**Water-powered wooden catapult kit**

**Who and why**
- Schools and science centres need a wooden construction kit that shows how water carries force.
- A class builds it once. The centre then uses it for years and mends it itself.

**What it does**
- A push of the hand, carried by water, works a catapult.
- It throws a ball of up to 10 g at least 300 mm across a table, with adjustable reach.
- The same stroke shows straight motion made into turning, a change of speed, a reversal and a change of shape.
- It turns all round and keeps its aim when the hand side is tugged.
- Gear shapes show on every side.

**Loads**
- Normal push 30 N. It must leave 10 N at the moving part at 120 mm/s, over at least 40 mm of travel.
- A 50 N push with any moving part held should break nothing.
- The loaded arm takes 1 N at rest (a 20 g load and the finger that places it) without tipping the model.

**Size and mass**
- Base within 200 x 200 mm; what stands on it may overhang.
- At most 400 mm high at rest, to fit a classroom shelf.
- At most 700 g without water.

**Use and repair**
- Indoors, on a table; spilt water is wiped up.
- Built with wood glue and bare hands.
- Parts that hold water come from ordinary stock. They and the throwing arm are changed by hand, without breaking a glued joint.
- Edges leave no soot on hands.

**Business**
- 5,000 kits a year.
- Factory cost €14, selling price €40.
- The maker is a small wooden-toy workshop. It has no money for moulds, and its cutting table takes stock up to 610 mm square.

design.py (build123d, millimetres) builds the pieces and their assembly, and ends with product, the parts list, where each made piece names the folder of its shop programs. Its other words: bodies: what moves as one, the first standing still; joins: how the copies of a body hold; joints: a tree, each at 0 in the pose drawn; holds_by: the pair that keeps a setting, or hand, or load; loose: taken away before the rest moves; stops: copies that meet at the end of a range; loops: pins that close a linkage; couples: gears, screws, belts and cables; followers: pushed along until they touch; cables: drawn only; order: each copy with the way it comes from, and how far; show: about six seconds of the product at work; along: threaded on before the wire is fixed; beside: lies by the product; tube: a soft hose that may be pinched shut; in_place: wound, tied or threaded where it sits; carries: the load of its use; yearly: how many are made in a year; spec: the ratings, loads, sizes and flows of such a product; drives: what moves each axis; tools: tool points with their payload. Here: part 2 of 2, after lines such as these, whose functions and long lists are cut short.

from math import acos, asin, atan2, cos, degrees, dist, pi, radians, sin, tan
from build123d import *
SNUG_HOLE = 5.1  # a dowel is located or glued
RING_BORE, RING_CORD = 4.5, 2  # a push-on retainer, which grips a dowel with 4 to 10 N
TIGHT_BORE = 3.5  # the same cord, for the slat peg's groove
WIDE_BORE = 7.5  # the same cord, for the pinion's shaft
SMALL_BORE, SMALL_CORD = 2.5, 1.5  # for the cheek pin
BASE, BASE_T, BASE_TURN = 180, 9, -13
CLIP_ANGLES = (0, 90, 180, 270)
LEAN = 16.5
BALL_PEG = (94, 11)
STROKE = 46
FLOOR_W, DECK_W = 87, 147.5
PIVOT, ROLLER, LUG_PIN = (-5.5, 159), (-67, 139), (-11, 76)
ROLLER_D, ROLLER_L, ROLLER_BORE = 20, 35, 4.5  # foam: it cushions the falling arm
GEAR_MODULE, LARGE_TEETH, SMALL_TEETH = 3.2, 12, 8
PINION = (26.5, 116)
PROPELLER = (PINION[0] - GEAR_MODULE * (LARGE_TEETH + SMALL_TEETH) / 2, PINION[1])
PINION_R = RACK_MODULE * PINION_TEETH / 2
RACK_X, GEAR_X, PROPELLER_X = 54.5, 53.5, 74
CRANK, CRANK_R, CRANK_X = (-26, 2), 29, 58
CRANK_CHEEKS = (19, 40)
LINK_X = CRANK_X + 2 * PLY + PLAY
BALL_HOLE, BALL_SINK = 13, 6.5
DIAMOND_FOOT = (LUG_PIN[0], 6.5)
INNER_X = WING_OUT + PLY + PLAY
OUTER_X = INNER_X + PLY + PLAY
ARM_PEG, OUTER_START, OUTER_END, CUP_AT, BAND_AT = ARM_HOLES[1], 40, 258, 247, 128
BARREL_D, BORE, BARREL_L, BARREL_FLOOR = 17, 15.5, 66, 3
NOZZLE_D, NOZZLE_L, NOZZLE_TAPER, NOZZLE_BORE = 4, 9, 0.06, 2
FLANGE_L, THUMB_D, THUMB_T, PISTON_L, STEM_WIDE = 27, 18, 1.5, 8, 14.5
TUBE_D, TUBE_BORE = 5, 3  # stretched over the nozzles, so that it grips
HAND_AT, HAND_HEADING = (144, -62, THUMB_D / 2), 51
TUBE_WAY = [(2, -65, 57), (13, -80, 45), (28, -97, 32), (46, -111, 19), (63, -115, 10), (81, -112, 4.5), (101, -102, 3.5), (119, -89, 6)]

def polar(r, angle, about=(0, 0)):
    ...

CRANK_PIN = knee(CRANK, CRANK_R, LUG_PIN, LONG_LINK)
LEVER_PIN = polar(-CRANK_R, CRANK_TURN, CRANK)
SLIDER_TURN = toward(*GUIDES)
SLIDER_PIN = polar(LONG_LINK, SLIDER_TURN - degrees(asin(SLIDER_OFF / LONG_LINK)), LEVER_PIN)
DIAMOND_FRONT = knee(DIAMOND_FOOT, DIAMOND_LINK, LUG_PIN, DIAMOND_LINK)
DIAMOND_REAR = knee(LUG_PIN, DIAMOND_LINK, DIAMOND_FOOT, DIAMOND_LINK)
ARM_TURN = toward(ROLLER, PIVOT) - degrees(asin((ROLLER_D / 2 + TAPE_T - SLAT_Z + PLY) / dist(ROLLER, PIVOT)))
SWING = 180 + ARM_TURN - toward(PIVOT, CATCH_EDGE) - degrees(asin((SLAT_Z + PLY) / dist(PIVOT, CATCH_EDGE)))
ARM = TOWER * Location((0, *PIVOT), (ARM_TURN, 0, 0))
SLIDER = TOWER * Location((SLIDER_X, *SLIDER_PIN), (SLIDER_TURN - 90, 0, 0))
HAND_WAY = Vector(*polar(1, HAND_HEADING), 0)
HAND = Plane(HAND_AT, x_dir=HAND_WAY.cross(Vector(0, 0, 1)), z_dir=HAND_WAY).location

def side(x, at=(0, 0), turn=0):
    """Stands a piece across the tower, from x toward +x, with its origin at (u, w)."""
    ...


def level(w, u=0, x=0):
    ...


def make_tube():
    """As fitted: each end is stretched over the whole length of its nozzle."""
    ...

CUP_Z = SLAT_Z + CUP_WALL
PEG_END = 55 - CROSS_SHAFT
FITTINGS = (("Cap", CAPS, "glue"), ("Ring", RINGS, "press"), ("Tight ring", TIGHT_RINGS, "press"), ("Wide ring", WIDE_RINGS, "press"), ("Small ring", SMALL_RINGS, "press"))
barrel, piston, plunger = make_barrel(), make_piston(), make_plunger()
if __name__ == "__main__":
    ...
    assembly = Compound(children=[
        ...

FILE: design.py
        HAND * Pos(0, 0, BARREL_FLOOR + STROKE) * piston,  # Hand piston-1
        HAND * Pos(0, 0, BARREL_FLOOR + STROKE) * plunger,  # Hand plunger-1
        Location() * make_tube(),  # Tube-1
    ])


def point(place):
    return [round(v, 3) for v in place.position]


def copies(name, *numbers):
    return [f"{name}-{n}" for n in numbers]


def fittings(body):
    return [f"{name}-{n}" for name, table, _ in FITTINGS for n, row in enumerate(table, 1) if row[0] == body]


def made(material, finish, *names):
    return {name: {"folder": name.lower().replace(" ", "_"), "material": material, "finish": finish} for name in names}


def hinge(name, on, moves, x, at, **more):
    return {"name": name, "type": "hinge", "on": on, "moves": moves, "at": point(side(x, at)), "axis": RIGHT, **more}


def pinned(a, b, x, at):
    return {"between": [a, b], "at": point(side(x, at)), "axis": RIGHT}


def joined(how, first, *others):
    return [[first, other, how] for other in others]


def put(way, travel, *names):
    return {"put": list(names), "from": way, "travel": travel}


def each(way, travel, *names):
    return [put(way, travel, name) for name in names]


def headed(way, pin, cap):
    """The cap is glued on its pin, and the pin pushed home."""
    return [{"group": f"headed {pin}", "steps": [{"put": [pin]}, put(way, 10, cap)]}, put(way, 35, f"@headed {pin}")]


def opposite(way):
    return [-v for v in way]


RIGHT, LEFT, ABOVE = [1, 0, 0], [-1, 0, 0], [0, 0, 1]
UP, BACK = [0, *polar(1, 90 - LEAN)], [0, *polar(1, -LEAN)]
DOWN, FRONT = opposite(UP), opposite(BACK)
ARM_UP, SLIDER_UP = [0, *polar(1, 90 + ARM_TURN - LEAN)], [0, *polar(1, SLIDER_TURN - LEAN)]
ARM_DOWN, HAND_OUT = opposite(ARM_UP), list(HAND_WAY)
SYRINGE = f"10 ml Luer slip syringe, as a hydraulic cylinder: barrel {BARREL_L} +-2 long, closed {FLOOR_W} +-2, thumb disc {THUMB_D} x 1.2 to 2"
WATER = "#14a9d6 plastic"

BODIES = {
    "base": ["Base-1", "Peg-1"],
    "tower": ["Toothed disc-1", "Plain disc-1", *copies("Clip", 1, 2, 3, 4), *copies("Leg", 1, 2), "Shelf-1", "Ledge-1", "Near frame-1", "Far frame-1",
              "Top plate-1", "Stop plate-1", "Glue block-1", *copies("Rib", 1, 2, 3), "Rack-1", *copies("Rack bracket", 1, 2), *copies("Rod guide", 1, 2),
              *copies("Crank cheek", 1, 2), "Diamond cheek-1", "Tie dowel-1", *copies("Tab ring", 1, 2), "Cross shaft-1",
              *copies("Guide rod", 1, 2), "Pin-2", "Lift barrel-1", "Tube-1", "Hand barrel-1"],  # the tube is limp and the hand syringe lies loose
    "carriage": [*copies("Wing", 1, 2), "Deck-1", "Floor-1", *copies("Plunger cheek", 1, 2), "Cheek pin-1", "Cross shaft-3", "Long pin-1",
                 "Spacer block-1", "Pin-1", "Lift piston-1", "Lift plunger-1"],
    "arm": ["Pivot block-1", "Inner slat-1", "Outer slat-1", "Slat peg-1", "Band-1", "Cup-1", "Short pin-5", "Ball-3"],
    "spare shot": ["Ball-1"],
    "roller": ["Cross shaft-2", "Roller-1", "Roller tape-1"],
    "pinion": ["Pinion shaft-1", "Pinion-1", "Large gear-1"],
    "propeller": ["Propeller shaft-1", "Small gear-1"],
    "blades": ["Propeller-1"],
    "crank": ["Crank axle-1", "Crank wheel-1", "Spacer block-2", *copies("Short pin", 1, 2)],
    "connecting rod": ["Long link-1"],
    "lever link": ["Long link-2"],
    "ball rod": ["Slider block-1", "Ball rod-1", "Tail rod-1", "Ball-2", "Pin-3"],
    "lower front link": ["Diamond link-1", "Short pin-3"],
    "upper rear link": ["Diamond link-2", "Short pin-4"],
    "upper front link": ["Diamond link-3"],
    "lower rear link": ["Diamond link-4"],
    "hand plunger": ["Hand piston-1", "Hand plunger-1"],
}

product = {
    "name": "Catapult kit",
    "yearly": 5000,
    "pieces": {
        **made("MDF", "MDF", "Base"),
        **made("plywood", "maple", "Toothed disc", "Plain disc", "Clip", "Leg", "Shelf", "Ledge", "Near frame", "Far frame", "Top plate", "Stop plate",
               "Rib", "Rack", "Rack bracket", "Rod guide", "Crank cheek", "Diamond cheek", "Wing", "Deck", "Floor", "Plunger cheek", "Pinion",
               "Large gear", "Small gear", "Propeller", "Crank wheel", "Long link", "Diamond link", "Cap"),
        **made("beech", "beech", "Inner slat", "Outer slat", "Pivot block", "Spacer block", "Slider block", "Glue block", "Ball", "Guide rod", "Ball rod",
               "Tail rod", "Cross shaft", "Pinion shaft", "Propeller shaft", "Tie dowel", "Crank axle", "Long pin", "Pin", "Short pin", "Peg", "Slat peg", "Cheek pin"),
        **made("foam", "white foam", "Roller"),
        "Roller tape": {"bought": f"paper masking tape, {ROLLER_L} wide, one turn", "material": "card", "finish": "#d9c08f paint", "grams": 0.2},
        "Cup": {"bought": f"clear 2 oz portion cup with rolled rim, floor punched {SNUG_HOLE}", "material": "PET", "finish": "clear", "grams": 3.7},
        "Ring": {"bought": f"ORING {RING_BORE}x{RING_CORD}"},
        "Tight ring": {"bought": f"ORING {TIGHT_BORE}x{RING_CORD}"},
        "Wide ring": {"bought": f"ORING {WIDE_BORE}x{RING_CORD}"},
        "Small ring": {"bought": f"ORING {SMALL_BORE}x{SMALL_CORD}"},
        "Tab ring": {"bought": "NBR retaining ring 11 x 2", "material": "rubber NBR", "finish": "black rubber", "grams": 0.2},
        "Band": {"bought": "elastic band, wound twice", "material": "rubber NR", "finish": "#9fb59a rubber", "grams": 0.2},
        "Tube": {"bought": f"soft clear tube {TUBE_BORE} x {TUBE_D}", "material": "TPE", "finish": "clear", "tube": TUBE_D, "grams": 3.5},
        **{f"{which} {part}": {"bought": SYRINGE, "material": material, "finish": finish, "grams": grams}
           for which in ("Lift", "Hand")
           for part, material, finish, grams in (("barrel", "PP", "clear", 3), ("piston", "rubber", "black rubber", 1.2), ("plunger", "PP", "#e9e6e4 plastic", 2.2))},
    },
    "bodies": {body: members + fittings(body) for body, members in BODIES.items()},
    "joins": [  # wood is fixed to wood with PVA glue
        *[[f"{name}-{n}", row[1], how] for name, table, how in FITTINGS for n, row in enumerate(table, 1)],
        *joined("glue", "Base-1", "Peg-1"),
        *joined("glue", "Toothed disc-1", *copies("Clip", 1, 2, 3, 4), *copies("Leg", 1, 2)),
        *joined("glue", "Plain disc-1", *copies("Clip", 1, 2, 3, 4), *copies("Leg", 1, 2)),
        *joined("glue", "Shelf-1", *copies("Leg", 1, 2), *copies("Crank cheek", 1, 2), "Diamond cheek-1", "Near frame-1", "Far frame-1"),
        *joined("press", "Shelf-1", *copies("Tab ring", 1, 2)),
        *joined("glue", "Ledge-1", *copies("Leg", 1, 2)),
        *joined("glue", "Cross shaft-1", *copies("Leg", 1, 2)),
        *joined("glue", "Top plate-1", "Stop plate-1", "Near frame-1", "Far frame-1"),
        *joined("glue", "Glue block-1", "Top plate-1", "Stop plate-1"),
        *joined("glue", "Near frame-1", *copies("Rib", 1, 2, 3), *copies("Rod guide", 1, 2)),
        *joined("glue", "Far frame-1", *copies("Rib", 1, 2, 3), *copies("Rack bracket", 1, 2)),
        *joined("glue", "Rack-1", *copies("Rack bracket", 1, 2)),
        *joined("glue", "Deck-1", *copies("Wing", 1, 2)),
        *joined("glue", "Floor-1", *copies("Wing", 1, 2), *copies("Plunger cheek", 1, 2)),
        *joined("glue", "Wing-1", "Spacer block-1"),
        *joined("press", "Cross shaft-2", "Roller-1"),
        *joined("glue", "Roller-1", "Roller tape-1"),
        *joined("glue", "Pinion shaft-1", "Pinion-1", "Large gear-1"),
        *joined("glue", "Propeller shaft-1", "Small gear-1"),
        *joined("glue", "Crank axle-1", "Crank wheel-1", "Spacer block-2"),
        *joined("glue", "Slider block-1", "Ball rod-1", "Tail rod-1", "Pin-3"),
        *joined("glue", "Ball rod-1", "Ball-2"),
        *joined("glue", "Pivot block-1", "Inner slat-1"),
        *joined("tie", "Band-1", "Inner slat-1", "Outer slat-1"),
        *joined("rests", "Ball-3", "Cup-1", "Cap-14"),
        *joined("press", "Tube-1", "Hand barrel-1", "Lift barrel-1"),
    ],
    "joints": [
        # The tower's weight and the rings' 9 N give the disc 0.14 N m of friction: a pull on the tube slides the whole base before it spoils the aim
        {"name": "swivel", "type": "hinge", "on": "base", "moves": "tower", "at": [0, 0, BASE_T], "axis": ABOVE, "holds_by": ["Ring-13", "Plain disc-1"]},
        {"name": "spare shot", "type": "slide", "on": "tower", "moves": "spare shot", "at": point(side(PEG_END, BALL_PEG)), "axis": LEFT,
         "range": [0, BALL_HOLE], "loose": True},
        {"name": "push", "type": "slide", "on": "tower", "moves": "hand plunger", "at": list(HAND_AT), "axis": opposite(HAND_OUT), "range": [0, STROKE]},
        {"name": "lift", "type": "slide", "on": "tower", "moves": "carriage", "at": point(level(FLOOR_W)), "axis": UP, "range": [0, STROKE]},
        hinge("throw", "carriage", "arm", 0, PIVOT, axis=LEFT, range=[0, round(SWING, 1)], after={"push": STROKE}),
        hinge("roller", "carriage", "roller", 0, ROLLER),
        hinge("pinion", "carriage", "pinion", 0, PINION),
        hinge("propeller", "carriage", "propeller", 0, PROPELLER),
        # Only its two rings drive the propeller: held, it slips at 20 to 50 N mm, under 4 N at the rack
        hinge("propeller slip", "propeller", "blades", -PROPELLER_X, PROPELLER, holds_by=["Ring-17", "Propeller-1"]),
        hinge("crank", "tower", "crank", CRANK_CHEEKS[1], CRANK),
        hinge("rod top", "carriage", "connecting rod", LINK_X, LUG_PIN),
        hinge("lever pin", "crank", "lever link", LINK_X, LEVER_PIN),
        {"name": "ball rod", "type": "slide", "on": "tower", "moves": "ball rod", "at": point(SLIDER), "axis": SLIDER_UP},
        hinge("diamond lower front", "tower", "lower front link", -INNER_X, DIAMOND_FOOT),
        hinge("diamond lower rear", "tower", "lower rear link", -OUTER_X, DIAMOND_FOOT),
        hinge("diamond upper front", "carriage", "upper front link", -OUTER_X, LUG_PIN),
        hinge("diamond upper rear", "carriage", "upper rear link", -INNER_X, LUG_PIN),
    ],
    "loops": [
        pinned("connecting rod", "crank", LINK_X, CRANK_PIN),
        pinned("lever link", "ball rod", LINK_X, SLIDER_PIN),
        pinned("upper front link", "lower front link", -OUTER_X, DIAMOND_FRONT),
        pinned("lower rear link", "upper rear link", -OUTER_X, DIAMOND_REAR),
    ],
    "couples": [
        {"follows": "lift", "drive": "push", "ratio": 1, "cable": True},  # by the water in the tube
        {"follows": "pinion", "drive": "lift", "ratio": -degrees(1 / PINION_R), "between": ["Pinion-1", "Rack-1"]},
        {"follows": "propeller", "drive": "pinion", "ratio": -LARGE_TEETH / SMALL_TEETH, "between": ["Small gear-1", "Large gear-1"]},
    ],
    "followers": [{"joint": "throw", "between": ["Inner slat-1", "Stop plate-1"], "toward": -1}],
    "stops": [
        {"joint": "lift", "at": 0, "between": ["Lift piston-1", "Lift barrel-1"]},
        {"joint": "lift", "at": STROKE, "between": ["Cross shaft-3", "Near frame-1"]},
        {"joint": "push", "at": STROKE, "between": ["Hand piston-1", "Hand barrel-1"]},
        {"joint": "throw", "at": 0, "between": ["Outer slat-1", "Roller tape-1"]},
        {"joint": "throw", "at": round(SWING, 1), "between": ["Inner slat-1", "Top plate-1"]},
    ],
    # No electrics. The one supply is the user's hand: 30 N on the hand piston makes 1.6 bar in the tinted water,
    # which runs through the tube to the lift piston. These are no cables but the water in tube and barrels
    "cables": [
        {"d": NOZZLE_BORE, "finish": WATER, "through": [
            ["hand plunger", point(HAND * Pos(0, 0, BARREL_FLOOR + STROKE)), opposite(HAND_OUT)],
            ["tower", point(HAND * Pos(0, 0, -NOZZLE_L)), opposite(HAND_OUT)],
            *[["tower", list(p)] for p in reversed(TUBE_WAY)],
            ["tower", point(level(-NOZZLE_L)), UP],
            ["carriage", point(level(BARREL_FLOOR)), UP]]},
        {"d": TUBE_BORE - 0.2, "finish": WATER, "through": [
            ["tower", point(level(-NOZZLE_L)), DOWN], *[["tower", list(p)] for p in TUBE_WAY], ["tower", point(HAND * Pos(0, 0, -NOZZLE_L)), HAND_OUT]]},
        {"d": BORE - 0.5, "finish": WATER, "through": [
            ["tower", point(HAND * Pos(0, 0, BARREL_FLOOR - 1)), HAND_OUT],
            ["hand plunger", point(HAND * Pos(0, 0, BARREL_FLOOR + STROKE)), HAND_OUT]]},
        {"d": BORE - 0.5, "finish": WATER, "through": [["tower", point(level(BARREL_FLOOR - 1)), UP], ["carriage", point(level(BARREL_FLOOR)), UP]]},
    ],
    # Of a hand's 30 N (50 N at most) two seals take 6, and nozzles and tube 14 at 120 mm/s. The lift has 24 N at rest; the loaded arm needs 5
    "drives": [{"joint": "lift", "by": ["Lift barrel-1", "Lift piston-1"], "rated": 10, "peak": 44, "speed": 120}],
    "tools": [{"on": "Cup-1", "at": point(ARM * Pos(0, -CUP_AT, CUP_Z)), "payload_kg": 0.01}],
    "carries": [{"on": ["Cup-1"], "newtons": 1}],  # 20 g at rest, and the finger that loads it
    "beside": ["Hand barrel-1"],
    "order": [
        {"put": ["Base-1"]},
        put(ABOVE, 20, "Peg-1"),
        # The stand is glued up on the bench, wiped and left to set before it goes on the peg
        {"group": "stand", "steps": [
            {"put": ["Plain disc-1"]},
            put([0, 1, 0], 110, *copies("Leg", 1, 2)),
            *[put([*polar(1, angle), 0], 45, f"Clip-{n}") for n, angle in enumerate(CLIP_ANGLES, 1)],
            put(opposite(ABOVE), 20, "Toothed disc-1")]},
        *each(ABOVE, 30, "@stand", "Ring-13", "Ring-14"),
        put(FRONT, 100, "Shelf-1"),
        put(BACK, 40, "Ledge-1"),
        put(FRONT, 30, *copies("Crank cheek", 1, 2), "Diamond cheek-1"),
        put(LEFT, 100, "Cross shaft-1"),
        put(LEFT, 30, "Far frame-1"),
        {"group": "head", "steps": [{"put": ["Top plate-1"]}, *each(DOWN, 20, "Stop plate-1", "Glue block-1")]},
        put(RIGHT, 30, "@head"),
        put(RIGHT, 30, "Near frame-1"),
        put(RIGHT, 110, "Tie dowel-1"),
        put(RIGHT, 20, "Ring-1", "Tab ring-1"),
        put(LEFT, 20, "Ring-2", "Tab ring-2"),
        put(BACK, 40, *copies("Rib", 1, 2, 3)),
        {"group": "rack", "steps": [{"put": ["Rack-1"]}, put(UP, 20, "Rack bracket-1"), put(DOWN, 20, "Rack bracket-2")]},
        put(LEFT, 30, "@rack"),
        put(RIGHT, 20, *copies("Rod guide", 1, 2)),
        # The syringes are bought whole
        {"group": "lift syringe", "steps": [{"put": ["Lift plunger-1"]}, put(DOWN, 10, "Lift piston-1"), put(DOWN, 80, "Lift barrel-1")]},
        put(UP, 20, "@lift syringe"),
        {"group": "propeller shaft", "steps": [{"put": ["Propeller shaft-1"]}, put(RIGHT, 15, "Ring-16")]},
        {"group": "buffer", "steps": [{"put": ["Cross shaft-2"]}, put(RIGHT, 80, "Roller-1"), {"put": ["Roller tape-1"], "in_place": "wound"}]},
        {"group": "carriage", "steps": [
            {"put": ["Wing-1"]},
            *each(LEFT, 20, "@propeller shaft", "@buffer"),
            put(RIGHT, 15, *copies("Ring", 7, 15)),
            put(LEFT, 40, "Wing-2"),
            put(DOWN, 30, "Floor-1"),
            put(UP, 30, "Deck-1"),
            put(FRONT, 45, *copies("Plunger cheek", 1, 2)),
            put(RIGHT, 120, "Pinion shaft-1"),
            put(RIGHT, 15, "Wide ring-1"),
            put(LEFT, 15, "Ring-8", "Wide ring-2"),
            *each(RIGHT, 15, "Large gear-1", "Small gear-1"),
            put(LEFT, 15, "Pinion-1"),
            put(RIGHT, 25, "Spacer block-1"),
            put(LEFT, 25, "Cap-8")]},
        put(FRONT, 90, "@carriage"),
        {"group": "cheek pin", "steps": [{"put": ["Cheek pin-1"]}, put(LEFT, 25, "Small ring-1")]},
        put(RIGHT, 25, "@cheek pin"),
        put(LEFT, 10, "Small ring-2"),
        put(UP, 250, *copies("Guide rod", 1, 2)),
        put(UP, 15, *copies("Ring", 3, 4)),
        put(DOWN, 10, *copies("Ring", 5, 6)),
        {"group": "crank", "steps": [
            {"put": ["Crank wheel-1"]},
            *each(LEFT, 60, "Crank axle-1", "Spacer block-2"),
            put(RIGHT, 15, *copies("Cap", 2, 4, 5)),
            put(RIGHT, 10, "Cap-3")]},
        put(RIGHT, 60, "@crank"),
        put(LEFT, 10, "Ring-21"),
        put(SLIDER_UP, 145, "Tail rod-1"),
        {"put": ["Slider block-1"], "path": [[20 * v for v in SLIDER_UP], [30, 0, 0]]},
        put(RIGHT, 30, "Pin-3"),
        put(SLIDER_UP, 70, "Ball rod-1"),
        put(SLIDER_UP, 20, "Ball-2"),
        put(RIGHT, 20, *copies("Long link", 1, 2)),
        put(RIGHT, 15, "Ring-24"),
        *headed(RIGHT, "Long pin-1", "Cap-1"),
        *headed(RIGHT, "Short pin-1", "Cap-6"),
        *headed(RIGHT, "Short pin-2", "Cap-7"),
        put(LEFT, 8, *copies("Ring", 18, 22, 23)),
        put(LEFT, 20, "Cap-9"),
        {"group": "front knee", "steps": [
            {"put": ["Short pin-3"]}, put(RIGHT, 15, "Ring-25"), *each(LEFT, 15, "Diamond link-1", "Diamond link-3", "Ring-26")]},
        {"group": "rear knee", "steps": [
            {"put": ["Short pin-4"]}, put(RIGHT, 15, "Ring-27"), *each(LEFT, 15, "Diamond link-2", "Diamond link-4", "Ring-28")]},
        {"group": "diamond", "steps": [{"put": ["@rear knee"]}, put(FRONT, 30, "@front knee")]},
        put(LEFT, 25, "@diamond"),
        *headed(LEFT, "Pin-1", "Cap-10"),
        *headed(LEFT, "Pin-2", "Cap-11"),
        put(RIGHT, 10, *copies("Ring", 19, 20)),
        *each(LEFT, 15, "Ring-32", "Propeller-1", "Ring-17"),
        {"group": "arm", "steps": [
            {"put": ["Pivot block-1"]},
            put(ARM_UP, 15, "Inner slat-1"),
            put(ARM_DOWN, 15, "Outer slat-1"),
            *headed(ARM_UP, "Slat peg-1", "Cap-12"),
            put(ARM_DOWN, 15, "Tight ring-1"),
            {"put": ["Band-1"], "in_place": "wound"},
            put(ARM_UP, 15, "Cup-1"),
            {"group": "cup pin", "steps": [{"put": ["Short pin-5"]}, *each(ARM_UP, 10, "Cap-13", "Cap-14")]},
            put(ARM_UP, 50, "@cup pin"),
            put(ARM_DOWN, 15, "Ring-29")]},
        {"put": ["@arm"], "path": [[15 * v for v in ARM_UP], [60 * v for v in FRONT]]},
        # The arm rests on roller and deck while the shaft is fed in by stages: through a lug, a ring, the block, a ring and the other lug
        put(RIGHT, 120, "Cross shaft-3"),
        {"put": copies("Ring", 9, 10), "along": "Cross shaft-3"},
        put(RIGHT, 15, "Ring-11"),
        put(LEFT, 15, "Ring-12"),
        {"group": "hand syringe", "steps": [{"put": ["Hand plunger-1"]}, put(opposite(HAND_OUT), 10, "Hand piston-1"), put(opposite(HAND_OUT), 40, "Hand barrel-1")]},
        put(ABOVE, 30, "@hand syringe"),
        {"put": ["Tube-1"], "in_place": "threaded"},  # filled, bent to reach and pushed on both nozzles
        *[{"put": [ring], "along": "Tube-1"} for ring in copies("Ring", 30, 31)],  # slipped on the free tube, then rolled up under the shelf
        put(LEFT, 20, "Ball-1"),
        put(ARM_UP, 45, "Ball-3"),
    ],
    "show": [
        {"move": {"push": 26}, "seconds": 1.2},
        {"move": {"push": STROKE}, "seconds": 0.25},
        {"move": {"push": 0}, "seconds": 1.4},
        {"move": {"swivel": 15}, "seconds": 0.7},
        {"move": {"push": STROKE}, "seconds": 0.9},
        {"move": {"push": 0, "swivel": 0}, "seconds": 1.4},
    ],
    "spec": {
        "grams": 530,
        "work": [{"drive": "push", "by": "hand", "out": "lift", "travel": STROKE, "newtons": 10, "rated": 30}],
        "flows": [{"of": "water", "bar": 1.6, "in": point(HAND * Pos(0, 0, BARREL_FLOOR)), "out": point(level(BARREL_FLOOR - 1)), "bore": NOZZLE_BORE}],
        "loads": [{"on": "Cup-1", "newtons": 0.2}, {"joint": "push", "newtons": 30}, *[{"in": f"{which} barrel-1", "bar": 2.7} for which in ("Lift", "Hand")]],
    },
}
